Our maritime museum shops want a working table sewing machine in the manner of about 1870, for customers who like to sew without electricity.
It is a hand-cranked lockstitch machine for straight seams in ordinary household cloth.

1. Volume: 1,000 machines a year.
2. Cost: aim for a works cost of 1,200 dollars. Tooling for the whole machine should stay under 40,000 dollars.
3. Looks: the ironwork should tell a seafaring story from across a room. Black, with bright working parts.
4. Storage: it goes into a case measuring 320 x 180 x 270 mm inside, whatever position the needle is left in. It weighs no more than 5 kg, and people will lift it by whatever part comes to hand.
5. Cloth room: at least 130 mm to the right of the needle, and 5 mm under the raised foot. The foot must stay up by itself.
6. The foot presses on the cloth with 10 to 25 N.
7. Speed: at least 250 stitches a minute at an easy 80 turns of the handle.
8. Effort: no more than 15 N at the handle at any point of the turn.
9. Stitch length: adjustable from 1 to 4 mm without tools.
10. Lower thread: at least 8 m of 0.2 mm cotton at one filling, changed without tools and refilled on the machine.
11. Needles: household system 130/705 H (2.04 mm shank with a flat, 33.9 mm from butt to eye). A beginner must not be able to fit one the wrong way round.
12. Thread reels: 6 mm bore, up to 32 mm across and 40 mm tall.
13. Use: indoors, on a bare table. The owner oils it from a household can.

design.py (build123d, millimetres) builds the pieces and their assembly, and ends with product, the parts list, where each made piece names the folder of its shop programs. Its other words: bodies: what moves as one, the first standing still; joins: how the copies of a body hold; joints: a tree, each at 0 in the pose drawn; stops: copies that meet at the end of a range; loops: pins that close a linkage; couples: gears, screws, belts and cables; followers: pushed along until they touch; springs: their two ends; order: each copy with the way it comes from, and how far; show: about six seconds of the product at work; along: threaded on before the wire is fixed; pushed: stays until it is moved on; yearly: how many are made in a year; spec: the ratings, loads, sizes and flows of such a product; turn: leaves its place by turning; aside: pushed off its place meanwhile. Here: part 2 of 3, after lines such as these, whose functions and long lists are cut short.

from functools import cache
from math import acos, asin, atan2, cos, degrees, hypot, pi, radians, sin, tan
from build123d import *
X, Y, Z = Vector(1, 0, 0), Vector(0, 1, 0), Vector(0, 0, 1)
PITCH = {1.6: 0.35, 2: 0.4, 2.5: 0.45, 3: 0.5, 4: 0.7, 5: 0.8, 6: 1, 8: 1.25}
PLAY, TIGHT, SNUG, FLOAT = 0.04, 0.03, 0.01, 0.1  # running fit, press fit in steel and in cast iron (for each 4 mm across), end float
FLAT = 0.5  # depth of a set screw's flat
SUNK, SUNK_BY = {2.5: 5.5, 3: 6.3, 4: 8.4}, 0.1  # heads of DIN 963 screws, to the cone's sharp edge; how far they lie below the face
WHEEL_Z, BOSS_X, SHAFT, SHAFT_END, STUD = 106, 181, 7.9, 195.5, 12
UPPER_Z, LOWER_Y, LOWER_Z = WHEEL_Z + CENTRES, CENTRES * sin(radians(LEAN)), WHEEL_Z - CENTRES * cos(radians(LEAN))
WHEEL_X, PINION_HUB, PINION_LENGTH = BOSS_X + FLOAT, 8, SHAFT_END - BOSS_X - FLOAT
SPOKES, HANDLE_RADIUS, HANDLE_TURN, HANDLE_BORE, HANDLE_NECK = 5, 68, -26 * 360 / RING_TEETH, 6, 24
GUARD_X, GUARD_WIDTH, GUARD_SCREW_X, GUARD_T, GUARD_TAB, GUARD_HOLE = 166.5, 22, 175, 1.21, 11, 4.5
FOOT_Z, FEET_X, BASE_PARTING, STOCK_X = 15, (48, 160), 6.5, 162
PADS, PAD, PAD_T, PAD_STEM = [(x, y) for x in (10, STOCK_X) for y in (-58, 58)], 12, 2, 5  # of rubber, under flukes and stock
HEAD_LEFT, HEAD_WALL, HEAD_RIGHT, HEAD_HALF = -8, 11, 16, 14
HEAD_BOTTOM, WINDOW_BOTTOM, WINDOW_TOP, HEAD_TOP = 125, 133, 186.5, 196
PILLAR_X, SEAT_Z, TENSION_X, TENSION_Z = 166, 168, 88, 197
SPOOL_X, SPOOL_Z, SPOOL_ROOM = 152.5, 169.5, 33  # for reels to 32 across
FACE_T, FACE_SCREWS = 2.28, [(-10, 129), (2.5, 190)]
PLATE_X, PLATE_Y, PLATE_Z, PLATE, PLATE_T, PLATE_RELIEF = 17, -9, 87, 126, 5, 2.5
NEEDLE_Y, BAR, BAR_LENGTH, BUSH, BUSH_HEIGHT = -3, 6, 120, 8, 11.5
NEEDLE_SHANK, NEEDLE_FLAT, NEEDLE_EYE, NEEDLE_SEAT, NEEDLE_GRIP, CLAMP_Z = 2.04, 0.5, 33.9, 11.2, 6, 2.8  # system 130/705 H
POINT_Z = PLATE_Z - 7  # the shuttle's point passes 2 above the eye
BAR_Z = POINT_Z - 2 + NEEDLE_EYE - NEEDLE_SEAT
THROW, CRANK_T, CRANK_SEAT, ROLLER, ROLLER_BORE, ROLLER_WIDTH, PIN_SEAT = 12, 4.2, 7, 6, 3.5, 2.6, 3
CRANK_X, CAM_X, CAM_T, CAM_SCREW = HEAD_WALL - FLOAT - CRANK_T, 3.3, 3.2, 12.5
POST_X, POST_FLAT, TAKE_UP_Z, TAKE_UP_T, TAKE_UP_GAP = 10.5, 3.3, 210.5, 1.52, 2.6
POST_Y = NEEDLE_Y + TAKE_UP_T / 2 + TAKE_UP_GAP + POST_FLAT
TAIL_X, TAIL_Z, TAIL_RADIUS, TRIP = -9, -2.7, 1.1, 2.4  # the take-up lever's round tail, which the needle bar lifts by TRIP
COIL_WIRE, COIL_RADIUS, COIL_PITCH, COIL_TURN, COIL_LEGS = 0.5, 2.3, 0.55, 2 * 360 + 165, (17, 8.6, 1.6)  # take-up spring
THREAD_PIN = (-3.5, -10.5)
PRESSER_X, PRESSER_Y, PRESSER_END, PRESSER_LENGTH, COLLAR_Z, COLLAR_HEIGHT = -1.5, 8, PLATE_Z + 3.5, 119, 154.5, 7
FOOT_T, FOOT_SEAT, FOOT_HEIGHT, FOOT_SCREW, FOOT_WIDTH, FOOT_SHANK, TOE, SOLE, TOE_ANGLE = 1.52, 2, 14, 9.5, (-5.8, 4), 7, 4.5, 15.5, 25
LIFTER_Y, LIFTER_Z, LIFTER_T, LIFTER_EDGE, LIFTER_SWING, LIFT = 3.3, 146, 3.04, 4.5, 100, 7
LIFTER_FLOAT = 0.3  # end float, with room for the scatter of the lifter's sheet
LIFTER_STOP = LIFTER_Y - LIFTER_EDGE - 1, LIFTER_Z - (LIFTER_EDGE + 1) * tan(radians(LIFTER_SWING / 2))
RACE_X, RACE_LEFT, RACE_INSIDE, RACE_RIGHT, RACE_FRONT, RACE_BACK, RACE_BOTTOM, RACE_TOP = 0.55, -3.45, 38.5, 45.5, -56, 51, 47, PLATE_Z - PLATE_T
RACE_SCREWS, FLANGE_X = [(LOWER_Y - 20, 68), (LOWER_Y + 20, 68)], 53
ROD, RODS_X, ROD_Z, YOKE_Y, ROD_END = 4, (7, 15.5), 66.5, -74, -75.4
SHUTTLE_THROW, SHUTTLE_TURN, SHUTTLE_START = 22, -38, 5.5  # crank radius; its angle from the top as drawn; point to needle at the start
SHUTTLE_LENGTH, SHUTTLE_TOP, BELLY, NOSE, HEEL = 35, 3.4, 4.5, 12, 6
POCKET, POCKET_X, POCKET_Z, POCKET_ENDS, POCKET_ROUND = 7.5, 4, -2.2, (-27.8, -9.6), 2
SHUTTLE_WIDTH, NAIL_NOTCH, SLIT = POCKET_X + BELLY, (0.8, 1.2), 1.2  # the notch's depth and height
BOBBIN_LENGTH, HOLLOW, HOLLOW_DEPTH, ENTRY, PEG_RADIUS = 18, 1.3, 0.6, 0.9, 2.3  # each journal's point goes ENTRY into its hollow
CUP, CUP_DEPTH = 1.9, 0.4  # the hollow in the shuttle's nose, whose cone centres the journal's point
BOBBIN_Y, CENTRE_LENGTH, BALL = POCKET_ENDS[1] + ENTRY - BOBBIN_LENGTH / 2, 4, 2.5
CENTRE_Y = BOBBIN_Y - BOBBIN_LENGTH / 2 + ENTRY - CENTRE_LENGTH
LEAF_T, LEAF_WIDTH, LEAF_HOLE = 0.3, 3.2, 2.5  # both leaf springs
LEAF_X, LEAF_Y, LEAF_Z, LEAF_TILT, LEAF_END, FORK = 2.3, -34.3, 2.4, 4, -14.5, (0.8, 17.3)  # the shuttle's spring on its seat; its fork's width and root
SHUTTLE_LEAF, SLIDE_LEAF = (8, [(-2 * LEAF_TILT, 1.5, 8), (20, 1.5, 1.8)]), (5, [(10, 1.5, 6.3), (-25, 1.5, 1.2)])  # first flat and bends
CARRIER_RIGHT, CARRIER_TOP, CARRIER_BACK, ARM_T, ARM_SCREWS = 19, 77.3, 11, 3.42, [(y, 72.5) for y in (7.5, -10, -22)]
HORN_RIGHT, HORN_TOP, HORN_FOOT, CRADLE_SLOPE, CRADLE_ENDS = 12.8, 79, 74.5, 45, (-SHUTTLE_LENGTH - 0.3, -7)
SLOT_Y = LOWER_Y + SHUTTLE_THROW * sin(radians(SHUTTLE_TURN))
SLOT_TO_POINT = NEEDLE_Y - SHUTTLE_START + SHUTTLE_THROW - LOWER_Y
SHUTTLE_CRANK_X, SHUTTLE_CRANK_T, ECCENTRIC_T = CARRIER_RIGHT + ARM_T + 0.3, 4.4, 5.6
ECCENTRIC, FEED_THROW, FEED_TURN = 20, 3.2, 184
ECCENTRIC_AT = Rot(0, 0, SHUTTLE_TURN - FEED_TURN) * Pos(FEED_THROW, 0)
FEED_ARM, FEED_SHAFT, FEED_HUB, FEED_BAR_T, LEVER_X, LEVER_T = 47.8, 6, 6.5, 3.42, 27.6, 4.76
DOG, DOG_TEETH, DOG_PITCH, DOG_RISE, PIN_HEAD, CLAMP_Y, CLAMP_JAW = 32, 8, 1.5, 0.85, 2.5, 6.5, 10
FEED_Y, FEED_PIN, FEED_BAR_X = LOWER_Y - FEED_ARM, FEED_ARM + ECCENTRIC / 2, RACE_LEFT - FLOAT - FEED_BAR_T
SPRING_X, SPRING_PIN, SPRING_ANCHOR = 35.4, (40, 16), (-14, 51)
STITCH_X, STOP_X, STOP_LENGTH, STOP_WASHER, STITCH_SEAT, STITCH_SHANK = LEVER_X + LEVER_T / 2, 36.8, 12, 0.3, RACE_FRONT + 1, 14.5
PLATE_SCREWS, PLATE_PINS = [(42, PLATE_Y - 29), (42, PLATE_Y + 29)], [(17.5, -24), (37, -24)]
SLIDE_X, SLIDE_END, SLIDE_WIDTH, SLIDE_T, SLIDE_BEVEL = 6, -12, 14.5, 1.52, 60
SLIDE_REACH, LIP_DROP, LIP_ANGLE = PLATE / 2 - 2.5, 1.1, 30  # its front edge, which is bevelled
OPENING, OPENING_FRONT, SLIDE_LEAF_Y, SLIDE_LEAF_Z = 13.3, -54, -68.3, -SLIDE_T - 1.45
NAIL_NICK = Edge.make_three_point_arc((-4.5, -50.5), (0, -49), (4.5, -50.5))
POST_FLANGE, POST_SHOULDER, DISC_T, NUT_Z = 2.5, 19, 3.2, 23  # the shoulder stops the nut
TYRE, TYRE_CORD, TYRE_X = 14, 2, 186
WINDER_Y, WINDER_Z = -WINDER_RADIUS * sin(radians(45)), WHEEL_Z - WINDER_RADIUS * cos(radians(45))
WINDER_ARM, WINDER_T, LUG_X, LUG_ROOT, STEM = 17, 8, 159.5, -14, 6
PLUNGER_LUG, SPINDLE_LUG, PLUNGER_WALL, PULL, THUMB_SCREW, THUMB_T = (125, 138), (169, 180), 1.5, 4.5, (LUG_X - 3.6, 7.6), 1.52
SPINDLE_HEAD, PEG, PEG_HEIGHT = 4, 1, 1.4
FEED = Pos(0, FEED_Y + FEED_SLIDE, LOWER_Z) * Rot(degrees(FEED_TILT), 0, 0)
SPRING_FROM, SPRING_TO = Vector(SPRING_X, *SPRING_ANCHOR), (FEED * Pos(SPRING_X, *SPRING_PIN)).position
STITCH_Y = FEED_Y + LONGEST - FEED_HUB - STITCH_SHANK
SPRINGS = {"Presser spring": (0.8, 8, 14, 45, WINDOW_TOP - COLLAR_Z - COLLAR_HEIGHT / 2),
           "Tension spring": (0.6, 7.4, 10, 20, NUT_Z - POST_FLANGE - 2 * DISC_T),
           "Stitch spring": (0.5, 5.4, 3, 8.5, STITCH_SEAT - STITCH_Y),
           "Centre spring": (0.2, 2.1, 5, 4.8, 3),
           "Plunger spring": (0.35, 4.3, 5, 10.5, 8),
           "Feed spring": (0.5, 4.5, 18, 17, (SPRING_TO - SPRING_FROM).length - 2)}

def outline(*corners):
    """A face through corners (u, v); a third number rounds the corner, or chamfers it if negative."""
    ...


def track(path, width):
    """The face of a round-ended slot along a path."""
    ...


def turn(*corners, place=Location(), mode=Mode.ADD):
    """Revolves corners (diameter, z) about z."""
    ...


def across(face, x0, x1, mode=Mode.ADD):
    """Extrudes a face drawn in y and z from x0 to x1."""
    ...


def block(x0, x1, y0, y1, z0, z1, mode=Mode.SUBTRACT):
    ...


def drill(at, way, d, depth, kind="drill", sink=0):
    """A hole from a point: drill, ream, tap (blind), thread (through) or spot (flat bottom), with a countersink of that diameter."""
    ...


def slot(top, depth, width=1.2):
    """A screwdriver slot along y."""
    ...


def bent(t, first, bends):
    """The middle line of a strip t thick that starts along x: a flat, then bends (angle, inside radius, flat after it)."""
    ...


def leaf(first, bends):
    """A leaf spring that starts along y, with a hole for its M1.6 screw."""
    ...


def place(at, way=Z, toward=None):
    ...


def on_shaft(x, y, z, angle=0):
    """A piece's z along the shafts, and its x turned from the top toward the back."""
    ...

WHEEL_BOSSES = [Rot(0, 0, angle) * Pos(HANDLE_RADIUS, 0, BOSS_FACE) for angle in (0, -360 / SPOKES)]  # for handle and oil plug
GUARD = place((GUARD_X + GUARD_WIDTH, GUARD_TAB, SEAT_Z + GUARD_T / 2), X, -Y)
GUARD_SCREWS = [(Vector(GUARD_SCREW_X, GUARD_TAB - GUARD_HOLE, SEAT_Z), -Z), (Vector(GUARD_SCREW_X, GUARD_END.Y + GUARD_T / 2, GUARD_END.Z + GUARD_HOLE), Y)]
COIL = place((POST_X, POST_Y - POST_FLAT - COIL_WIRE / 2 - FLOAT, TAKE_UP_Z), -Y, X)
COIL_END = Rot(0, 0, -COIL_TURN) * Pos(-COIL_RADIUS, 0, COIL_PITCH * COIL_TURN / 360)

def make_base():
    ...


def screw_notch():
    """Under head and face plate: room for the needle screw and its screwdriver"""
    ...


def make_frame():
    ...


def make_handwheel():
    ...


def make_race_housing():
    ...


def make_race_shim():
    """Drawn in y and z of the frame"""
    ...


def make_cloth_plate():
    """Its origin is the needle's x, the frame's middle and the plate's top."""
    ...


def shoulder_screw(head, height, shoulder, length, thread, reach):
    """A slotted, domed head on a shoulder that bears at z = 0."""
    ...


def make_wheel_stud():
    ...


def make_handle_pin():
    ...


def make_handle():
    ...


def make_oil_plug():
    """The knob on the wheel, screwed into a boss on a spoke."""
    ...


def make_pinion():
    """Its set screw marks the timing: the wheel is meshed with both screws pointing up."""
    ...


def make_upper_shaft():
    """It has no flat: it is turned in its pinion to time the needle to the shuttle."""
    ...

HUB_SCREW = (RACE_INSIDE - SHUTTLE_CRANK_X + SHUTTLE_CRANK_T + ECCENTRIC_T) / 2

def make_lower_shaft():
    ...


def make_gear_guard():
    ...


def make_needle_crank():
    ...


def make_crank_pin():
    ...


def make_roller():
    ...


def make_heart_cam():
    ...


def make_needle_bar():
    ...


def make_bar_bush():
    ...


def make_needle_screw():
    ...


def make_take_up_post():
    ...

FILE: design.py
def make_take_up_lever():
    tail = HEAD_TOP + BUSH_HEIGHT - TAKE_UP_Z  # it rests on the bush
    with BuildPart() as lever:
        with BuildSketch():
            add(outline((TAIL_X, tail), (-3.5, tail), (-1.5, -5, 3), (11, -11, 14), (17, -26, 9), (27, -29, 7), (32, -22.6), (29, -21), (26, -25, 3), (21.6, -23, 4), (18.5, -6.5, 14),
                        (0, 5.4, 4), (-4.6, 1.4, 3), (-5.4, tail + 2.4), (TAIL_X, TAIL_Z + TAIL_RADIUS)))
            with Locations((TAIL_X, TAIL_Z)):
                Circle(TAIL_RADIUS)
            with Locations((30.2, -21.2)):
                Circle(2.6)
                Circle(0.8, mode=Mode.SUBTRACT)
            SlotArc(Edge.make_three_point_arc((9.5, -5.8), (15, -11.5), (18, -19.5)), 2.2, mode=Mode.SUBTRACT)
        extrude(amount=TAKE_UP_T)
        drill((0, 0, TAKE_UP_T), -Z, 3.5, TAKE_UP_T, "ream")
    return lever.part

def make_take_up_screw():
    return shoulder_screw(5.5, 1.8, 3.5 - PLAY, TAKE_UP_GAP + TAKE_UP_T + FLOAT, 2.5, 5.5)


def make_take_up_spring():
    with BuildPart() as spring:
        turn(*[(2 * COIL_RADIUS + side * COIL_WIRE, z) for side, z in ((-1, -COIL_WIRE / 2), (1, -COIL_WIRE / 2), (1, COIL_END.position.Z + COIL_WIRE / 2), (-1, COIL_END.position.Z + COIL_WIRE / 2))])
        add(Solid.make_cylinder(COIL_WIRE / 2 - 0.01, COIL_LEGS[0], Plane((-COIL_RADIUS, 0, 0), z_dir=-Y)))
        hook = COIL_END * Plane((0, 0, 0), Y, X).location * bent(COIL_WIRE, COIL_LEGS[1] - COIL_WIRE, [(90, 1.5 * COIL_WIRE, COIL_LEGS[2])])
        sweep(Plane(hook @ 0, z_dir=hook % 0) * Face(Wire.make_circle(COIL_WIRE / 2 - 0.01)), hook)
    return spring.part


def make_thread_pin():
    with BuildPart() as pin:
        turn((0, -4.5), (2, -4.5, -0.25), (2, -1.1), (1.5, -1.1), (1.5, 0), (3, 0), (3, 7.5, 1.2), (0, 7.5))
        drill((0, -1.5, 4.8), Y, 1.2, 3)
    return pin.part


# ---------------------------------------------------------------- presser

def make_presser_bar():
    with BuildPart() as bar:
        turn((0, 0), (BAR - PLAY, 0, -0.4), (BAR - PLAY, PRESSER_LENGTH, -0.3), (0, PRESSER_LENGTH))
        block(-BAR, BAR, FOOT_SEAT, BAR, 0, PLATE_Z + FOOT_HEIGHT - PRESSER_END)
        drill((0, 0, PRESSER_LENGTH), -Z, 3, 6, "tap")
        drill((0, FOOT_SEAT, PLATE_Z + FOOT_SCREW - PRESSER_END), -Y, 3, BAR, "thread")
        drill((-BAR / 2, 0, COLLAR_Z - PRESSER_END), X, 3, BAR, "ream")
    return bar.part


def make_presser_knob():
    with BuildPart() as knob:
        turn((0, -5), (3, -5, -0.3), (3, -1.1), (2.3, -1.1), (2.3, 0), (6, 0), (6, 1.5), (12.5, 2.4), (12.5, 4.6, 1), (0, 5.2))
    return knob.part


def make_presser_collar():
    with BuildPart() as collar:
        turn((0, -COLLAR_HEIGHT / 2), (8, -COLLAR_HEIGHT / 2, -0.3), (8, COLLAR_HEIGHT / 2), (0, COLLAR_HEIGHT / 2))
        drill((0, 0, COLLAR_HEIGHT / 2), -Z, BAR, COLLAR_HEIGHT, "ream")
        drill((-4, 0, 0), X, 3, 8, "ream")
    return collar.part


FOOT_BENDS = [(TOE_ANGLE, FOOT_T, SOLE), (90, FOOT_T, FOOT_HEIGHT - 2 * FOOT_T)]


def make_presser_foot():
    """Its origin lies under the bar, on the sole."""
    line = Rot(0, 0, -TOE_ANGLE) * bent(FOOT_T, TOE, FOOT_BENDS)
    with BuildPart() as foot:
        across((Pos(Vector(FOOT_SEAT + FOOT_T / 2, FOOT_HEIGHT) - line @ 1) * trace(line, FOOT_T, mode=Mode.PRIVATE)).face(), *FOOT_WIDTH)
        fillet(foot.faces().sort_by(Axis.Y)[0].edges().sort_by(SortBy.LENGTH)[:2], 2)
        for side in (-1, 1):
            block(side * 6 - 6 + FOOT_SHANK / 2 * side, side * 6 + 6 + FOOT_SHANK / 2 * side, FOOT_SEAT - FOOT_T - 1, 6, 0, FOOT_HEIGHT)
        block(-PRESSER_X - 0.6, -PRESSER_X + 0.6, -30, NEEDLE_Y - PRESSER_Y, 0, 6)  # slit for the thread
        add(Solid.make_cylinder(1.3, FOOT_T, Plane((-PRESSER_X, NEEDLE_Y - PRESSER_Y, 0))), mode=Mode.SUBTRACT)
        add(Solid.make_cylinder(1.6, FOOT_T, Plane((0, FOOT_SEAT, FOOT_SCREW), z_dir=Y)), mode=Mode.SUBTRACT)
    return foot.part


def make_face_plate():
    """Drawn in y and z of the frame."""
    with BuildPart() as plate:
        with BuildSketch():
            with Locations((0, (HEAD_BOTTOM + HEAD_TOP) / 2)):
                RectangleRounded(2 * HEAD_HALF + 3, HEAD_TOP - HEAD_BOTTOM, 2)
            with Locations((PRESSER_Y, COLLAR_Z + LIFT / 2 - 0.6)):  # guides the collar's pin
                SlotCenterToCenter(LIFT + 1, 3.2, rotation=90, mode=Mode.SUBTRACT)
            add(screw_notch(), mode=Mode.SUBTRACT)
        extrude(amount=FACE_T)
        for y, z in FACE_SCREWS:
            drill((y, z, 0), Z, 2.7, FACE_T, sink=SUNK[2.5] + 2 * SUNK_BY)
        drill((LIFTER_Y, LIFTER_Z, 0), Z, 3.1, FACE_T)
        drill((*LIFTER_STOP, 0), Z, 2, FACE_T, "ream")
    return plate.part


def make_lifter():
    """An eccentric that raises the collar's pin and goes 10 degrees past centre; its straight edge meets the stop both ways"""
    with BuildPart() as lifter:
        with BuildSketch():
            add(outline((-LIFTER_EDGE, 8, 1), (-LIFTER_EDGE, -9, 6), (0.5, -18, 10), (1, -27, 5), (6, -32, 1.5), (8.5, -29, 1.5), (5.5, -25, 3), (7, -5), (-2, 8, 1)))
            with Locations((6.1, -1.9)):
                Circle(8.3)
        extrude(amount=LIFTER_T)
        drill((0, 0, LIFTER_T), -Z, 4.5, LIFTER_T, "ream")
    return lifter.part


def make_lifter_screw():
    return shoulder_screw(7.5, 2, 4.5 - PLAY, LIFTER_T + LIFTER_FLOAT, 3, 5.3)


# ---------------------------------------------------------------- shuttle and feed

def make_shuttle_crank():
    """Crank, feed eccentric and hub in one; x points to the crank pin."""
    screw = Rot(0, 0, SHUTTLE_TURN) * Pos(6.6, 0, HUB_SCREW)
    length = RACE_INSIDE - FLOAT - SHUTTLE_CRANK_X
    with BuildPart() as crank:
        extrude(outline((0, -6), (SHUTTLE_THROW + 3.5, -3.5, 3), (SHUTTLE_THROW + 3.5, 3.5, 3), (0, 6)), SHUTTLE_CRANK_T, dir=Z)
        add(ECCENTRIC_AT * Solid.make_cylinder(ECCENTRIC / 2, SHUTTLE_CRANK_T))
        fillet([edge for edge in crank.edges().filter_by(Axis.Z) if edge.is_interior], 4)
        add(ECCENTRIC_AT * Solid.make_cylinder(ECCENTRIC / 2, SHUTTLE_CRANK_T + ECCENTRIC_T))
        add(Solid.make_cylinder(6.6, length))
        drill((0, 0, length), -Z, SHAFT, length, "ream")
        drill((SHUTTLE_THROW, 0, SHUTTLE_CRANK_T), -Z, PIN_SEAT, SHUTTLE_CRANK_T, "ream")
        drill(screw.position, -screw.x_axis.direction, 3, 4, "thread")
    return crank.part


def driver_slot():
    return track(Edge.make_line((0, LOWER_Z - SHUTTLE_THROW - 0.5), (0, LOWER_Z + SHUTTLE_THROW + 6)), ROLLER + 0.08)


def make_driver():
    """The fork that the crank's roller pushes; both its legs are screwed to the carrier. Its slot is straight"""
    top, bottom = LOWER_Z + SHUTTLE_THROW + 3, LOWER_Z - SHUTTLE_THROW - 8.5
    with BuildPart() as driver:
        extrude(outline((-8, bottom, 7), (8, bottom, 7), (12, 65, 10), (12, CARRIER_TOP, 1), (6.5, CARRIER_TOP, 1), (6.5, top, 1), (-6.5, top, 1), (-6.5, CARRIER_TOP, 1), (-27, CARRIER_TOP, 1), (-27, 65, 1), (-8, 65, 4)), ARM_T, dir=Z)
        extrude(driver_slot(), ARM_T, dir=Z, mode=Mode.SUBTRACT)
        for y, z in ARM_SCREWS:
            drill((y, z, ARM_T), -Z, 3.2, ARM_T, sink=SUNK[3] + 2 * SUNK_BY)
    return driver.part

CRADLE = Pos(RACE_X + POCKET_X, SLOT_TO_POINT, POINT_Z + POCKET_Z) * Rot(0, -CRADLE_SLOPE, 0) * Pos(0, 0, -BELLY)


def cradle():
    """The sloping floor between the horns, on which the shuttle leans against the race wall."""
    return CRADLE * outline(*[(x, y) for x, way in ((-16, -1), (14, 1)) for y in CRADLE_ENDS[::way]])


def loop_room():
    """Beside the race wall, room for the thread's loop; its slant is the horn that meets the shuttle's nose."""
    return Pos(RACE_X, SLOT_TO_POINT, HORN_FOOT) * outline((-4, -43), (5, -43), (5, -14), (8.6, -9.3, 1.7), (5, -4.7), (5, 12), (-4, 12))

def make_carrier():
    """Its origin lies under the driver's slot."""
    front = SLOT_TO_POINT - SHUTTLE_LENGTH - 3
    with BuildPart() as carrier:
        for right, top in ((CARRIER_RIGHT, CARRIER_TOP), (HORN_RIGHT, HORN_TOP)):
            block(RACE_X + 1, right, front, CARRIER_BACK, ROD_Z - 4, top, Mode.ADD)
        extrude(loop_room(), 10, dir=Z, mode=Mode.SUBTRACT)
        extrude(cradle(), 10, dir=CRADLE.z_axis.direction, mode=Mode.SUBTRACT)
        for x in RODS_X:
            drill((x, front, ROD_Z), Y, ROD, CARRIER_BACK - front, "ream")
        for y, z in ARM_SCREWS:
            drill((CARRIER_RIGHT, y, z), -X, 3, 5.6, "tap")
    return carrier.part


def make_guide_rod():
    length, held = RACE_BACK - 1 - ROD_END, RACE_FRONT + 5.5 - ROD_END
    with BuildPart() as rod:
        turn((0, 0), (ROD + SNUG, 0, -0.3), (ROD + SNUG, held), (ROD - 2 * PLAY, held), (ROD - 2 * PLAY, length, -0.3), (0, length))
    return rod.part


def make_rod_yoke():
    half = (RODS_X[1] - RODS_X[0]) / 2
    with BuildPart() as yoke:
        turn((0, -half - 3), (7.5, -half - 3, -0.5), (7.5, half + 3, -0.5), (0, half + 3))
        for z in (-half, half):
            drill((0, 3.75, z), -Y, ROD, 3.75 + YOKE_Y - ROD_END, "ream")
    return yoke.part


@cache
def shuttle_body():
    """Its origin is the point; the flat side, x = 0, runs on the race wall."""
    section = outline((0, POCKET_Z - BELLY), (SHUTTLE_WIDTH, POCKET_Z - BELLY, BELLY), (SHUTTLE_WIDTH, SHUTTLE_TOP, 2.5), (0, SHUTTLE_TOP))
    at = lambda y, size: Plane.XZ.offset(y) * section.scale(size, about=(0, 0, 0))
    with BuildPart() as body:
        loft([at(0, 0.015), at(NOSE / 3, 0.45), at(2 * NOSE / 3, 0.83), at(NOSE, 1)])
        loft([at(NOSE, 1), at(SHUTTLE_LENGTH - HEEL, 1), at(SHUTTLE_LENGTH, 0.8)], ruled=True)
    return body.part


THREAD_SLIT = Edge.make_line((-1, -23.5), (LEAF_X, -20.2))  # it slants so that the upper thread's loop slips past its mouth


def leaf_seat():
    return outline((-4, -SHUTTLE_LENGTH - 4), (2 * LEAF_X, -SHUTTLE_LENGTH - 4), (2 * LEAF_X, LEAF_END, 1.7), (-4, LEAF_END))


def make_shuttle():
    """The bobbin turns between a hollow in the nose and the sprung centre in the heel. Its thread is drawn through the slit, under the spring and into its fork."""
    (y0, y1), heel = POCKET_ENDS, (POCKET_X, -SHUTTLE_LENGTH, POCKET_Z)
    with BuildPart() as shuttle:
        add(shuttle_body())
        with BuildPart(mode=Mode.SUBTRACT) as pocket:
            extrude(Plane.XZ.offset(-y0) * track(Edge.make_line((-POCKET, POCKET_Z), (POCKET_X, POCKET_Z)), POCKET), y1 - y0, dir=Y)
            fillet(pocket.faces().filter_by(Axis.Y).edges(), POCKET_ROUND)
        extrude(Pos(0, 0, LEAF_Z) * leaf_seat(), 2, dir=Z, mode=Mode.SUBTRACT)
        extrude(track(THREAD_SLIT, SLIT), LEAF_Z, dir=Z, mode=Mode.SUBTRACT)
        block(-1, SHUTTLE_WIDTH, -SHUTTLE_LENGTH - 1, NAIL_NOTCH[0] - SHUTTLE_LENGTH, 0, NAIL_NOTCH[1])  # a nail lifts it out by this notch
        drill(heel, Y, BALL - TIGHT, 1.8, "ream")
        drill(heel, Y, 2.45, 6.1)
        drill(heel, Y, 2, SHUTTLE_LENGTH + y0 + 0.5, "ream")
        drill((POCKET_X, y1, POCKET_Z), Y, CUP, CUP_DEPTH)  # drilled through the heel's bore, which guides the drill
        drill((LEAF_X, LEAF_Y + LEAF_HOLE, LEAF_Z), -Z, 1.6, 2.5, "tap")
    return shuttle.part


def make_shuttle_centre():
    with BuildPart() as centre:
        turn((0, 0), (2.4, 0), (2.4, 0.6), (2 - PLAY, 0.6), (2 - PLAY, CENTRE_LENGTH), (0, CENTRE_LENGTH))
        drill((0, 0, CENTRE_LENGTH), -Z, HOLLOW, HOLLOW_DEPTH)
    return centre.part


def make_shuttle_spring():
    """Bowed: it stands on its tail and presses the thread behind its forked tip. The screw bears on the bow and sets the lower tension."""
    with BuildPart() as spring:
        add(leaf(*SHUTTLE_LEAF))
        block(-FORK[0] / 2, FORK[0] / 2, FORK[1], 20, -3, 1)
    return spring.part


def make_bobbin():
    """The winder's peg goes into the hole in either flange."""
    flange = BOBBIN_LENGTH / 2 - 2
    half = [(HOLLOW - 0.1, BOBBIN_LENGTH / 2, -0.5), (HOLLOW - 0.1, flange), (7, flange, -0.3), (7, flange - 0.7), (2.2, flange - 0.7)]
    with BuildPart() as bobbin:
        turn((0, BOBBIN_LENGTH / 2), *half, *[(d, -z, *edge) for d, z, *edge in half[::-1]], (0, -BOBBIN_LENGTH / 2))
        drill((PEG_RADIUS, 0, flange), -Z, PEG + 0.2, 2 * flange)
    return bobbin.part


DOG_TOP = PLATE_Z + DOG_RISE - LOWER_Z


def make_feed_bar():
    end = DOG + DOG_TEETH * DOG_PITCH
    teeth = [(DOG + (k + u) * DOG_PITCH, DOG_TOP - v * DOG_PITCH) for k in range(DOG_TEETH) for u, v in ((0, 0.5), (0.86, 0), (1, 0))]  # saw teeth that lean the way they feed
    with BuildPart() as bar:
        extrude(outline((-FEED_HUB, -FEED_HUB, 6), (4, -FEED_HUB, 6), (end, 14, 5), *teeth[::-1], (DOG, 21, 3), (-FEED_HUB, 5, 6)), FEED_BAR_T, dir=Z)
        drill((0, 0, FEED_BAR_T), -Z, FEED_SHAFT, FEED_BAR_T, "ream")
    return bar.part


def make_feed_lever():
    """The eccentric lifts its pad and pushes the pin in its finger. Its slit hub is clamped on the shaft when the dog's height is set."""
    pad, finger = FEED_THROW + ECCENTRIC / 2, FEED_PIN + PIN_HEAD
    with BuildPart() as lever:
        extrude(outline((-FEED_HUB, -FEED_HUB, 6.4), (CLAMP_JAW, -FEED_HUB, 0.5), (CLAMP_JAW, 3, 3), (20, pad, 10), (finger, pad, 4), (finger, -2, 1), (finger + 5.5, -2, 2),
                        (finger + 5.5, pad + 6, 6), (14, pad + 6, 10), (3, FEED_HUB, 2), (-FEED_HUB, FEED_HUB, 6.4)), LEVER_T, dir=Z)
        drill((0, 0, LEVER_T), -Z, FEED_SHAFT, LEVER_T, "ream")
        drill((*SPRING_PIN, LEVER_T), -Z, 2, LEVER_T, "ream")
        drill((CLAMP_Y, -FEED_HUB, LEVER_T / 2), Y, 3.2, FEED_HUB + SLIT / 2)  # clear through the near jaw and the slit
        drill((CLAMP_Y, SLIT / 2, LEVER_T / 2), Y, 3, 6, "tap")
        drill((finger + 5.5, FEED_THROW, LEVER_T / 2), -X, 3, 5.5, "ream")
        block(0, CLAMP_JAW + 1, -SLIT / 2, SLIT / 2, 0, LEVER_T)
    return lever.part


def make_feed_pin():
    """The eccentric pushes its head, which bears on the lever's finger."""
    with BuildPart() as pin:
        turn((0, 0), (4.5, 0), (4.5, PIN_HEAD), (3 + TIGHT, PIN_HEAD), (3 + TIGHT, PIN_HEAD + 5, -0.3), (0, PIN_HEAD + 5))
    return pin.part


def make_feed_shaft():
    d, clip = FEED_SHAFT - PLAY / 2, RACE_RIGHT + FLOAT - FEED_BAR_X  # groove for an E-clip DIN 6799, size 5
    with BuildPart() as shaft:
        turn((0, 0), (FEED_SHAFT + TIGHT, 0, -0.3), (FEED_SHAFT + TIGHT, FEED_BAR_T), (d, FEED_BAR_T), (d, clip), (5, clip), (5, clip + 0.75), (d, clip + 0.75), (d, clip + 2.5, -0.3), (0, clip + 2.5))
    return shaft.part


def make_stitch_screw():
    with BuildPart() as screw:
        turn((0, -STITCH_SHANK), (4, -STITCH_SHANK, -0.5), (4, -1.1), (3.1, -1.1), (3.1, 0), (7.5, 0, 0.5), (7.5, 4), (11.5, 4, -0.3), (11.5, 7, -0.3), (0, 7))
    return screw.part


def make_slide():
    """Its origin is the middle of its round end, on top; the long edges and the front are bevelled."""
    half = SLIDE_WIDTH / 2
    foot = half + SLIDE_T / tan(radians(SLIDE_BEVEL)) - 0.15
    with BuildPart() as slide:
        with BuildSketch():
            with Locations((0, -35)):
                Rectangle(2 * foot, 70)
            Circle(half)
        extrude(amount=-SLIDE_T)
        extrude(Plane.XZ * outline((-half, 0), (half, 0), (foot + 0.15, -SLIDE_T), (-foot - 0.15, -SLIDE_T)), 70, both=True, mode=Mode.INTERSECT)
        turn((0, 0), (2 * (SLIDE_REACH - LIP_DROP / tan(radians(LIP_ANGLE))), 0), (2 * SLIDE_REACH, -LIP_DROP), (2 * SLIDE_REACH, -SLIDE_T), (0, -SLIDE_T),
             place=Pos(PLATE_X - SLIDE_X, PLATE_Y - SLIDE_END), mode=Mode.INTERSECT)
        extrude(track(NAIL_NICK, 0.6), 0.3, dir=-Z, mode=Mode.SUBTRACT)
    return slide.part


def make_slide_spring():
    """Presses the slide up into its dovetail, so that it stays shut."""
    return leaf(*SLIDE_LEAF)


# ---------------------------------------------------------------- tension, spool and winder

def make_tension_post():
    with BuildPart() as post:
        turn((0, -7), (5, -7, -0.5), (5, -1.5), (4, -1.5), (4, 0), (17, 0, 0.6), (17, POST_FLANGE, 0.6), (5.8, POST_FLANGE), (5.8, POST_SHOULDER),
             (4, POST_SHOULDER), (4, POST_SHOULDER + 1.5), (5, POST_SHOULDER + 1.5), (5, 32, 1), (0, 32))
        slot(32, 1.5)
    return post.part


def make_tension_disc():
    with BuildPart() as disc:
        turn((0, 0), (13, 0, 4), (17, 0.8, 0.3), (17, 2.7), (11, DISC_T), (0, DISC_T))
        drill((0, 0, DISC_T), -Z, 6, DISC_T)
    return disc.part


def make_tension_nut():
    with BuildPart() as nut:
        turn((0, 0), (8, 0), (8, 1.2), (11.5, 1.2, -0.3), (11.5, 4, -0.3), (0, 4))
        drill((0, 0, 0), Z, 5, 4, "thread")
    return nut.part


def make_spool_pin():
    with BuildPart() as pin:  # 5 mm, for spools with a bore of 6
        turn((0, -5), (4 + SNUG, -5, -0.3), (4 + SNUG, 0), (5, 0), (5, 36, 2), (0, 36))
    return pin.part


def make_winder_bracket():
    """Its origin lies on the spindle's axis, at the needle's x."""
    r, (p0, p1), (s0, s1) = WINDER_T / 2, PLUNGER_LUG, SPINDLE_LUG
    with BuildPart() as bracket:
        extrude(outline((p0, 0), (p1, 0), (p1, 4.8, 1.7), (s0, 4.8, 1.7), (s0, 0), (s1, 0), (s1, 11, 1), (s0 - 1, 11, 1), (s0 - 3, 8.6, 2), (LUG_X, 8.6, 1.7), (LUG_X, WINDER_ARM + r), (LUG_X - STEM, WINDER_ARM + r),
                        (LUG_X - STEM, 8.6, 1.7), (p1 - 4, 8.6, 2), (p1 - 5, r, 1.7), (p0, r)), r, both=True)
        for x0, x1 in (PLUNGER_LUG, SPINDLE_LUG):
            add(Solid.make_cylinder(r, x1 - x0, Plane.YZ.offset(x0)))
        drill((s1, 0, 0), -X, 5, s1 - s0, "ream")
        drill((p1, 0, 0), -X, 4.8, p1 - p0 - PLUNGER_WALL)
        drill((p0, 0, 0), X, 3.2, PLUNGER_WALL)
        drill((LUG_X - STEM, WINDER_ARM, 0), X, 5, STEM, "ream")
        drill((*THUMB_SCREW, r), -Z, 3, WINDER_T, "thread")
    return bracket.part


def make_thumb_lever():
    with BuildPart() as lever:
        with BuildSketch():
            add(outline((-3, -3, 2.8), (3, -3, 2.8), (2, 23, 6), (-8, 24, 6), (-14, 17, 1.2), (-5, 17.5, 3), (-1.6, 14, 3)))
            Circle(1.6, mode=Mode.SUBTRACT)
        extrude(amount=THUMB_T)
    return lever.part


def make_winder_screw():
    return shoulder_screw(9.5, 2.6, 5 - PLAY, STEM + 0.6, 4, 6)


def make_plunger():
    """Its origin is the lug's outer face."""
    lug, head = PLUNGER_LUG[1] - PLUNGER_LUG[0], PLUNGER_WALL + SPRINGS["Plunger spring"][4]
    with BuildPart() as plunger:
        turn((0, -3.5), (3, -3.5, -0.3), (3, head), (4.7, head), (4.7, lug + PULL), (5.8, lug + PULL), (5.8, lug + 8, -0.6), (3.2, lug + 8), (3.2, lug + 12, -0.3), (0, lug + 12))
        drill((0, 0, lug + 12), -Z, HOLLOW, HOLLOW_DEPTH)  # takes the bobbin's journal
    return plunger.part


def make_plunger_knob():
    with BuildPart() as knob:
        turn((0, 0), (5, 0), (5, 1.5), (7.4, 3.2, 1.5), (7.4, 8, 3), (0, 8))
        drill((0, 0, 0), Z, 3, 4.2, "tap")
    return knob.part


def make_winder_spindle():
    """Its origin is the lug's inner face. The peg on its head drives the bobbin by the hole in its flange."""
    seat, tip = SPINDLE_LUG[1] - SPINDLE_LUG[0] + 2 * FLOAT, -SPINDLE_HEAD - PEG_HEIGHT
    with BuildPart() as spindle:
        turn((0, tip), (7.5, tip), (7.5, 0), (5 - PLAY, 0), (5 - PLAY, seat), (3 + TIGHT, seat), (3 + TIGHT, seat + 7, -0.2), (0, seat + 7))
        drill((0, 0, tip), Z, HOLLOW, PEG_HEIGHT + 1)
        block(-4, 4, -4, 4, tip, -SPINDLE_HEAD)
        add(Solid.make_cylinder(PEG / 2, PEG_HEIGHT, Plane((PEG_RADIUS, 0, tip))))
    return spindle.part


def make_winder_wheel():
    """Its origin is the middle of the tyre."""
    hub, half = SPINDLE_LUG[1] + FLOAT - TYRE_X, TYRE_CORD / 2
    with BuildPart() as wheel:
        turn((0, hub), (7, hub), (7, -2), (TYRE + 2.4, -2), (TYRE + 2.4, -half), (TYRE, -half), (TYRE, half), (TYRE + 2.4, half), (TYRE + 2.4, 2), (0, 2))
        drill((0, 0, hub), Z, 3, 2 - hub, "ream")
    return wheel.part


def make_spring(name):
    wire, outer, _, _, fitted = SPRINGS[name]
    with BuildPart() as spring:
        turn((outer - 2 * wire, 0), (outer, 0), (outer, fitted), (outer - 2 * wire, fitted))
    return spring.part


# ---------------------------------------------------------------- bought

def make_screw(d, length, head, height=0):
    """A pan head of that height, or else a countersunk head."""
    with BuildPart() as screw:
        turn((0, -length), (d, -length), *([(d, 0), (head, 0), (head, height, height / 2), (0, height)] if height else [(d, (d - head) / 2), (head, 0), (0, 0)]))
        slot(height, d / 4, d / 4)
    return screw.part


def make_sunk_screw(d, length):
    """Its origin lies on the face in which it is sunk."""
    return Pos(0, 0, -SUNK_BY) * make_screw(d, length, SUNK[d])


def make_cap_screw(d, length, head):
    with BuildPart() as screw:
        turn((0, -length), (d, -length), (d, 0), (head, 0), (head, d, -d / 10), (0, d))
        with BuildSketch(Plane.XY.offset(d / 2)):
            RegularPolygon(0.42 * d, 6, major_radius=False)
        extrude(amount=d, mode=Mode.SUBTRACT)
    return screw.part


def make_pin(d, length, start=0):
    with BuildPart() as pin:
        turn((0, start), (d, start, -d / 10), (d, start + length, -d / 10), (0, start + length))
    return pin.part


def make_spring_pin():
    """Its origin is the neck, in which the spring's hook lies."""
    with BuildPart() as pin:
        turn((0, -8), (2, -8, -0.2), (2, -0.5), (1.2, -0.3), (1.2, 0.3), (2, 0.5), (2, 2, -0.2), (0, 2))
    return pin.part


def make_washer(bore, outside, t, gap=0):
    with BuildPart() as washer:
        turn((bore, 0), (outside, 0), (outside, t), (bore, t))
        if gap:
            block(0, outside, -gap / 2, gap / 2, 0, t)
    return washer.part


def make_nut(d, flats, height):
    with BuildPart() as nut:
        with BuildSketch():
            RegularPolygon(flats / 2, 6, major_radius=False)
            Circle(d / 2, mode=Mode.SUBTRACT)
        extrude(amount=height)
    return nut.part


def make_rubber_pad():
    """Its origin lies on the base's underside; the stem goes up into the base."""
    with BuildPart() as pad:
        turn((0, -PAD_T), (PAD, -PAD_T, 0.5), (PAD, 0), (PAD_STEM, 0), (PAD_STEM, 4), (0, 4))
    return pad.part


def make_needle():
    with BuildPart() as needle:
        turn((0, 0), (NEEDLE_SHANK, 0, -0.2), (NEEDLE_SHANK, -11.5), (0.9, -14.5), (0.9, -NEEDLE_EYE - 1.6), (0.1, -38.5), (0, -38.5))
        block(NEEDLE_FLAT, 2, -2, 2, -15, 0)
        block(-1, 1, -0.18, 0.18, -NEEDLE_EYE - 1, -NEEDLE_EYE)
    return needle.part


if __name__ == "__main__":
    wheel, upper, lower = on_shaft(WHEEL_X, 0, WHEEL_Z, HANDLE_TURN), lambda x, a=0: on_shaft(x, 0, UPPER_Z, a), lambda x, a=0: on_shaft(x, LOWER_Y, LOWER_Z, a)
    handle, plug = [wheel * at for at in WHEEL_BOSSES]
    crank_pins = [upper(CRANK_X, 180) * Pos(THROW, 0) * Rot(180, 0, 0), lower(SHUTTLE_CRANK_X, SHUTTLE_TURN) * Pos(SHUTTLE_THROW, 0) * Rot(180, 0, 0)]
    pinions = [upper(WHEEL_X), lower(WHEEL_X)]
    side = lambda x, y=0, z=0: place((x, y, z), X, Y)  # for flat pieces drawn in y and z
    face_x, point = HEAD_LEFT - FACE_T, Pos(RACE_X, SLOT_Y + SLOT_TO_POINT, POINT_Z)
    winder, tension, take_up = Pos(0, WINDER_Y, WINDER_Z), Pos(TENSION_X, 0, TENSION_Z), place((POST_X, POST_Y - POST_FLAT, TAKE_UP_Z), -Y, X)
    thumb = winder * Pos(*THUMB_SCREW, WINDER_T / 2)
    in_shuttle = lambda y: point * place((POCKET_X, y, POCKET_Z), Y, -X)
    set_screw = lambda radius, z: Pos(radius + 4, 0, z) * Rot(0, 90, 0)
    pinion_screws = [at * set_screw(radius, PINION_HUB / 2) for at, radius in zip(pinions, ((SHAFT - PLAY) / 2, SHAFT / 2 - FLAT))]

    set_screws = [lower(SHUTTLE_CRANK_X) * set_screw(SHAFT / 2 - FLAT, HUB_SCREW), place((0, NEEDLE_Y - (BAR - PLAY) / 2 - 4, UPPER_Z - THROW + CAM_SCREW), -Y)]

    pan_screws = [*[place(at - way * GUARD_T, -way) for at, way in GUARD_SCREWS], place((PRESSER_X, PRESSER_Y + FOOT_SEAT + FOOT_T, PLATE_Z + FOOT_SCREW), Y), thumb * Pos(0, 0, THUMB_T)]
    pinion, crank_pin, roller, rod, disc = make_pinion(), make_crank_pin(), make_roller(), make_guide_rod(), make_tension_disc()
    assembly = Compound(children=[
        Pos() * make_base(),  # Base-1
        Pos() * make_frame(),  # Frame-1
        *[place((x, 0, PAD_T), -Z) * make_screw(6, 25, 13.44) for x in FEET_X],  # Base screw
        *[Pos(x, y, PAD_T) * make_rubber_pad() for x, y in PADS],  # Rubber pad
        wheel * make_handwheel(),  # Handwheel-1
        on_shaft(BOSS_X, 0, WHEEL_Z) * make_wheel_stud(),  # Wheel stud-1
        handle * make_handle_pin(),  # Handle pin-1
        handle * Pos(0, 0, 0.15) * make_handle(),  # Handle-1
        plug * make_oil_plug(),  # Oil plug-1
        GUARD * make_gear_guard(),  # Gear guard-1
        *[at * pinion for at in pinions],  # Pinion
        upper(CRANK_X) * make_upper_shaft(),  # Upper shaft-1
        lower(SHUTTLE_CRANK_X) * make_lower_shaft(),  # Lower shaft-1
        upper(CRANK_X, 180) * make_needle_crank(),  # Needle crank-1
        lower(SHUTTLE_CRANK_X, SHUTTLE_TURN) * make_shuttle_crank(),  # Shuttle crank-1
        *[at * crank_pin for at in crank_pins],  # Crank pin
        *[at * Pos(0, 0, FLOAT) * roller for at in crank_pins],  # Roller
        *[at * make_pin(4, 4, -4) for at in pinion_screws],  # Pinion screw
        *[at * make_pin(3, 4, -4) for at in set_screws],  # Set screw
        *[at * make_screw(3, 6, 5.6, 1.8) for at in pan_screws],  # Pan screw
        Pos(0, 0, UPPER_Z - THROW) * make_heart_cam(),  # Heart cam-1
        Pos(0, NEEDLE_Y, BAR_Z) * make_needle_bar(),  # Needle bar-1
        Pos(0, NEEDLE_Y, HEAD_TOP) * make_bar_bush(),  # Bar bush-1
        Pos(0, NEEDLE_Y, BAR_Z + NEEDLE_SEAT) * make_needle(),  # Needle-1
        place((-NEEDLE_SHANK / 2, NEEDLE_Y, BAR_Z + CLAMP_Z), -X) * make_needle_screw(),  # Needle screw-1
        Pos(POST_X, POST_Y, HEAD_TOP) * make_take_up_post(),  # Take-up post-1
        take_up * Pos(0, 0, TAKE_UP_GAP) * make_take_up_lever(),  # Take-up lever-1
        take_up * make_take_up_screw(),  # Take-up screw-1
        COIL * make_take_up_spring(),  # Take-up spring-1
        Pos(*THREAD_PIN, HEAD_TOP) * make_thread_pin(),  # Thread pin-1
        Pos(PRESSER_X, PRESSER_Y, PRESSER_END) * make_presser_bar(),  # Presser bar-1
        Pos(PRESSER_X, PRESSER_Y, PRESSER_END + PRESSER_LENGTH) * make_presser_knob(),  # Presser knob-1
        Pos(PRESSER_X, PRESSER_Y, COLLAR_Z) * make_presser_collar(),  # Presser collar-1
        place((PRESSER_X + 4, PRESSER_Y, COLLAR_Z), -X) * make_pin(3, 16),  # Collar pin-1
        Pos(PRESSER_X, PRESSER_Y, COLLAR_Z + COLLAR_HEIGHT / 2) * make_spring("Presser spring"),  # Presser spring-1
        Pos(PRESSER_X, PRESSER_Y, PLATE_Z) * make_presser_foot(),  # Presser foot-1
        side(face_x) * make_face_plate(),  # Face plate-1
        *[place((face_x, y, z), -X) * make_sunk_screw(2.5, 6) for y, z in FACE_SCREWS],  # Face screw
        side(face_x - LIFTER_T - LIFTER_FLOAT / 2, LIFTER_Y, LIFTER_Z) * make_lifter(),  # Lifter-1
        place((face_x, LIFTER_Y, LIFTER_Z), -X) * make_lifter_screw(),  # Lifter screw-1
        side(HEAD_LEFT, LIFTER_Y, LIFTER_Z) * make_nut(3, 5.5, 2.4),  # Lifter nut-1
        place((HEAD_LEFT, *LIFTER_STOP), -X) * make_pin(2, 5),  # Lifter stop-1
        Pos() * make_race_housing(),  # Race housing-1
        side(RACE_RIGHT) * make_race_shim(),  # Race shim-1
        *[side(FLANGE_X, y, z) * make_screw(4, 14, 8.96) for y, z in RACE_SCREWS],  # Race screw
        *[place((x, ROD_END, ROD_Z), Y) * rod for x in RODS_X],  # Guide rod
        place((sum(RODS_X) / 2, YOKE_Y, ROD_Z), X, -Z) * make_rod_yoke(),  # Rod yoke-1
        Pos(0, SLOT_Y, 0) * make_carrier(),  # Carrier-1
        side(CARRIER_RIGHT, SLOT_Y) * make_driver(),  # Driver-1
        *[side(CARRIER_RIGHT + ARM_T, SLOT_Y + y, z) * make_sunk_screw(3, 8) for y, z in ARM_SCREWS],  # Driver screw
        point * make_shuttle(),  # Shuttle-1
        in_shuttle(BOBBIN_Y) * make_bobbin(),  # Bobbin-1
        in_shuttle(CENTRE_Y) * make_shuttle_centre(),  # Shuttle centre-1
        in_shuttle(CENTRE_Y - SPRINGS["Centre spring"][4]) * make_spring("Centre spring"),  # Centre spring-1
        in_shuttle(BALL / 2 + TIGHT - SHUTTLE_LENGTH) * Solid.make_sphere(BALL / 2),  # Shuttle ball-1
        point * Pos(LEAF_X, LEAF_Y, LEAF_Z) * Rot(LEAF_TILT, 0, 0) * make_shuttle_spring(),  # Shuttle spring-1
        point * Pos(LEAF_X, LEAF_Y + LEAF_HOLE, LEAF_Z + LEAF_T + (LEAF_HOLE + 1.6) * tan(radians(LEAF_TILT))) * make_screw(1.6, 2.5, 3.2, 1),  # Shuttle screw-1
        FEED * on_shaft(FEED_BAR_X, 0, 0) * make_feed_shaft(),  # Feed shaft-1
        FEED * side(FEED_BAR_X) * make_feed_bar(),  # Feed bar-1
        FEED * side(LEVER_X) * make_feed_lever(),  # Feed lever-1
        FEED * place((STITCH_X, CLAMP_Y, -FEED_HUB), -Z) * make_cap_screw(3, 12, 5.5),  # Feed clamp screw-1
        FEED * place((STITCH_X, FEED_PIN, FEED_THROW), Y) * make_feed_pin(),  # Feed pin-1
        FEED * on_shaft(RACE_RIGHT + FLOAT, 0, 0) * make_washer(5, 11, 0.7, 4.1),  # Feed clip-1
        *[at * make_spring_pin() for at in (place(SPRING_TO, X), place(SPRING_FROM, -X))],  # Spring pin
        place(SPRING_FROM, SPRING_TO - SPRING_FROM) * Pos(0, 0, 1) * make_spring("Feed spring"),  # Feed spring-1
        place((STITCH_X, STITCH_Y, LOWER_Z), -Y) * make_stitch_screw(),  # Stitch screw-1
        place((STITCH_X, STITCH_Y, LOWER_Z), Y) * make_spring("Stitch spring"),  # Stitch spring-1
        place((STOP_X, STITCH_SEAT, LOWER_Z), -Y) * make_washer(3.1, 6, STOP_WASHER),  # Feed stop washer-1
        place((STOP_X, STITCH_SEAT - STOP_WASHER, LOWER_Z), -Y) * make_screw(3, STOP_LENGTH, 5.6, 1.8),  # Feed stop screw-1
        Pos(0, 0, PLATE_Z) * make_cloth_plate(),  # Cloth plate-1
        *[Pos(x, y, PLATE_Z) * Rot(0, 0, 90) * make_sunk_screw(4, 12) for x, y in PLATE_SCREWS],  # Plate screw
        *[Pos(x, y, PLATE_Z - 8) * make_pin(3, 8) for x, y in PLATE_PINS],  # Plate pin
        Pos(SLIDE_X, SLIDE_END, PLATE_Z) * make_slide(),  # Slide-1
        Pos(SLIDE_X, SLIDE_LEAF_Y, PLATE_Z + SLIDE_LEAF_Z) * make_slide_spring(),  # Slide spring-1
        Pos(SLIDE_X, SLIDE_LEAF_Y + LEAF_HOLE, PLATE_Z + SLIDE_LEAF_Z + LEAF_T) * make_screw(1.6, 2.5, 3.2, 1),  # Slide screw-1
        tension * make_tension_post(),  # Tension post-1
        *[tension * Pos(0, 0, POST_FLANGE + DISC_T) * Rot(angle, 0, 0) * disc for angle in (180, 0)],  # Tension disc
        tension * Pos(0, 0, POST_FLANGE + 2 * DISC_T) * make_spring("Tension spring"),  # Tension spring-1
        tension * Pos(0, 0, NUT_Z) * make_tension_nut(),  # Tension nut-1
        Pos(SPOOL_X, 0, SPOOL_Z) * make_spool_pin(),  # Spool pin-1
        winder * make_winder_bracket(),  # Winder bracket-1
        thumb * make_thumb_lever(),  # Thumb lever-1
        winder * place((LUG_X, WINDER_ARM, 0), -X) * make_winder_screw(),  # Winder screw-1
        winder * place((LUG_X - STEM, WINDER_ARM, 0), -X) * make_washer(5.3, 10, 0.5),  # Wave washer-1
        winder * side(PLUNGER_LUG[0]) * make_plunger(),  # Plunger-1
        winder * place((PLUNGER_LUG[0], 0, 0), -X) * make_plunger_knob(),  # Plunger knob-1
        winder * side(PLUNGER_LUG[0] + PLUNGER_WALL) * make_spring("Plunger spring"),  # Plunger spring-1
        winder * side(SPINDLE_LUG[0] - FLOAT) * make_winder_spindle(),  # Winder spindle-1
        winder * side(TYRE_X) * make_winder_wheel(),  # Winder wheel-1
        winder * side(TYRE_X) * Solid.make_torus((TYRE + TYRE_CORD) / 2, TYRE_CORD / 2),  # Tyre-1
    ])


# ---------------------------------------------------------------- the product

MADE = {("cast iron", "black paint"): "Base, Frame, Handwheel, Cloth plate, Race housing",
        ("cast iron", "cast iron"): "Carrier",
        ("steel DC01", "black paint"): "Gear guard",
        ("steel DC01", "nickel"): "Take-up lever, Presser foot, Lifter, Thumb lever, Slide",
        ("steel C45", "steel"): "Upper shaft, Lower shaft, Needle bar, Presser bar, Driver, Feed bar, Feed lever, Feed pin",
        ("case-hardening steel 16MnCr5", "steel"): "Heart cam, Shuttle crank, Shuttle",
        ("bearing steel 100Cr6", "steel"): "Roller",
        ("free-cutting steel 11SMnPb30", "steel"): "Needle crank, Crank pin, Guide rod, Feed shaft, Presser collar, Shuttle centre, Plunger, Winder spindle",
        ("free-cutting steel 11SMnPb30", "nickel"): "Wheel stud, Handle pin, Oil plug, Bar bush, Needle screw, Take-up post, Take-up screw, Thread pin, Presser knob, Lifter screw, Rod yoke, Tension disc, Spool pin, "
                                                    "Winder screw, Plunger knob, Winder wheel",
        ("mild steel S235", "steel"): "Winder bracket",
        ("brass C360", "brass"): "Pinion, Stitch screw, Tension post, Tension nut, Bobbin",
        ("brass C260", "brass"): "Face plate, Race shim",
        ("spring steel", "steel"): ", ".join(["Take-up spring", "Shuttle spring", "Slide spring", *SPRINGS]),
        ("melamine", "white plastic"): "Handle"}
BOUGHT = {"Base screw": "ISO10642 M6x25", "Race screw": "ISO10642 M4x14", "Set screw": "ISO4026 M3x4", "Pinion screw": "ISO4026 M4x4", "Collar pin": "ISO2338 3x16", "Lifter nut": "ISO4032 M3",
          "Lifter stop": "ISO2338 2x5", "Plate pin": "ISO2338 3x8", "Shuttle ball": "BALL 2.5", "Feed clamp screw": "ISO4762 M3x12", "Feed clip": "DIN6799 5", "Wave washer": "DIN137 M5", "Tyre": "ORING 14x2"}
SLOTTED = {"Pan screw": ("pan", 3, 6), "Feed stop screw": ("pan", 3, STOP_LENGTH), "Shuttle screw": ("pan", 1.6, 2.5), "Slide screw": ("pan", 1.6, 2.5),
           "Face screw": ("countersunk", 2.5, 6), "Driver screw": ("countersunk", 3, 8), "Plate screw": ("countersunk", 4, 12)}
STEMS = {"Wheel stud": [(8, -12, -1.5)], "Handle pin": [(5, -7, -1.5)], "Oil plug": [(5, -6, -1.5)], "Take-up screw": [(2.5, -5.5, -1.1)], "Lifter screw": [(3, -5.3, -1.1)], "Winder screw": [(4, -6, -1.1)],
         "Needle screw": [(3, 0, 2.3)], "Thread pin": [(2, -4.5, -1.1)], "Presser knob": [(3, -5, -1.1)], "Stitch screw": [(4, -STITCH_SHANK, -1.1)],
         "Tension post": [(5, -7, -1.5), (5, POST_SHOULDER + 1.5, 32)], "Plunger": [(3, -3.5, 0.5)]}  # size, from, to
TAPPED = {"Frame": [(8, (BOSS_X, 0, WHEEL_Z), -X, 14), (4, (LUG_X, WINDER_Y + WINDER_ARM, WINDER_Z), X, PILLAR_X - LUG_X), (5, (TENSION_X, 0, TENSION_Z), -Z, 8.5),
                    (2, (*THREAD_PIN, HEAD_TOP), -Z, 5.4)],
          "Handwheel": [(5, at.position, -Z, 7) for at in WHEEL_BOSSES], "Take-up post": [(2.5, (0, -POST_FLAT, TAKE_UP_Z - HEAD_TOP), Y, 7)],
          "Needle bar": [(3, (-BAR / 2, 0, CLAMP_Z), X, 2)], "Presser bar": [(3, (0, 0, PRESSER_LENGTH), -Z, 6)], "Race housing": [(4, (STITCH_X, STITCH_SEAT, LOWER_Z), Y, 4)],
          "Tension nut": [(5, (0, 0, 0), Z, 4)], "Plunger knob": [(3, (0, 0, 0), Z, 4.2)]}


def thread(d, at, way, length, male=False):
    return {"male": male, "d": d, "pitch": PITCH[d], "from": list(at), "to": list(Vector(at) + way * length)}


def put(copies, way, travel):
    return {"put": copies.split(", "), "from": list(way), "travel": travel}


def group(name, first, *steps):
    return {"group": name, "steps": [{"put": [first]}, *steps]}

def joint(name, kind, at, axis, on="frame", **more):
    return {"name": name, "type": kind, "on": on, "moves": name, "at": list(at), "axis": list(axis), **more}


def joins(kind, pairs):
    return [[*pair.split(" + "), kind] for pair in pairs.split(", ")]


pieces = {name: {"folder": name.lower().replace(" ", "_").replace("-", "_"), "material": material, "finish": finish} for (material, finish), names in MADE.items() for name in names.split(", ")}
pieces |= {name: {"bought": size} for name, size in BOUGHT.items()}
pieces |= {name: {"bought": f"slotted {head} head screw M{d} x {length}" + ", DIN 963" * (head != "pan"), "material": "steel", "finish": "nickel",
                  "threads": [thread(d, (0, 0, -length), Z, length if head == "pan" else length - (SUNK[d] - d) / 2, True)]} for name, (head, d, length) in SLOTTED.items()}

pieces["Needle"] = {"bought": "sewing needle 130/705 H, size 90", "material": "steel", "finish": "nickel"}
pieces["Spring pin"] = {"bought": "grooved pin with neck DIN 1469 C, 2 x 10", "material": "steel", "finish": "steel"}
pieces["Feed stop washer"] = {"bought": "shim washer DIN 988, 3 x 6 x 0.3", "material": "steel", "finish": "steel"}
pieces["Rubber pad"] = {"bought": "rubber foot 12 x 2 with stem 5 x 4", "material": "rubber", "finish": "rubber"}
for name, threads in STEMS.items():
    pieces[name]["threads"] = [thread(d, (0, 0, start), Z, end - start, True) for d, start, end in threads]
for name, threads in TAPPED.items():
    pieces[name]["threads"] = [thread(*hole) for hole in threads]
for name in ("Take-up spring", "Shuttle spring", "Slide spring"):
    pieces[name]["flexible"] = True

UP, DOWN, LEFT, RIGHT, FRONT, BACK = Z, -Z, -X, X, -Y, Y
HANDLE_AT = (on_shaft(WHEEL_X, 0, WHEEL_Z, HANDLE_TURN) * WHEEL_BOSSES[0]).position
SHUTTLE_PIN = (SHUTTLE_CRANK_X, SLOT_Y, LOWER_Z + SHUTTLE_THROW * cos(radians(SHUTTLE_TURN)))
BOBBIN_AT = (RACE_X + POCKET_X, SLOT_Y + SLOT_TO_POINT + BOBBIN_Y, POINT_Z + POCKET_Z)
SWING, TIGHTEST = 76.76, 360 * (POST_SHOULDER - NUT_Z) / PITCH[5]  # of the winder, off the rim; of the tension nut

product = {
    "name": "Hand-crank lockstitch sewing machine", "yearly": 1000, "pieces": pieces,
    "bodies": {name: copies.split(", ") for name, copies in {
        "frame": "Frame-1",
        "wheel": "Handwheel-1, Handle pin-1, Oil plug-1",
        "handle": "Handle-1",
        "upper": "Upper shaft-1, Pinion-1, Pinion screw-1, Needle crank-1, Crank pin-1, Roller-1",
        "lower": "Lower shaft-1, Pinion-2, Pinion screw-2, Set screw-1, Shuttle crank-1, Crank pin-2, Roller-2",
        "needle": "Needle bar-1, Heart cam-1, Set screw-2, Needle-1, Needle screw-1",
        "take-up": "Take-up lever-1",
        "presser": "Presser bar-1, Presser knob-1, Presser collar-1, Collar pin-1, Presser foot-1, Pan screw-3",
        "lifter": "Lifter-1",
        "carrier": "Carrier-1, Driver-1, Driver screw-1, Driver screw-2, Driver screw-3",
        "shuttle": "Shuttle-1, Shuttle centre-1, Centre spring-1, Shuttle ball-1, Shuttle spring-1, Shuttle screw-1",
        "bobbin": "Bobbin-1",
        "feed": "Feed shaft-1, Feed bar-1, Feed lever-1, Feed clamp screw-1, Feed clip-1, Spring pin-1, Feed pin-1",
        "stitch": "Stitch screw-1",
        "tension": "Tension nut-1",
        "slide": "Slide-1",
        "winder": "Winder bracket-1, Thumb lever-1, Pan screw-4",
        "spindle": "Winder spindle-1, Winder wheel-1, Tyre-1",
        "plunger": "Plunger-1, Plunger knob-1"}.items()},
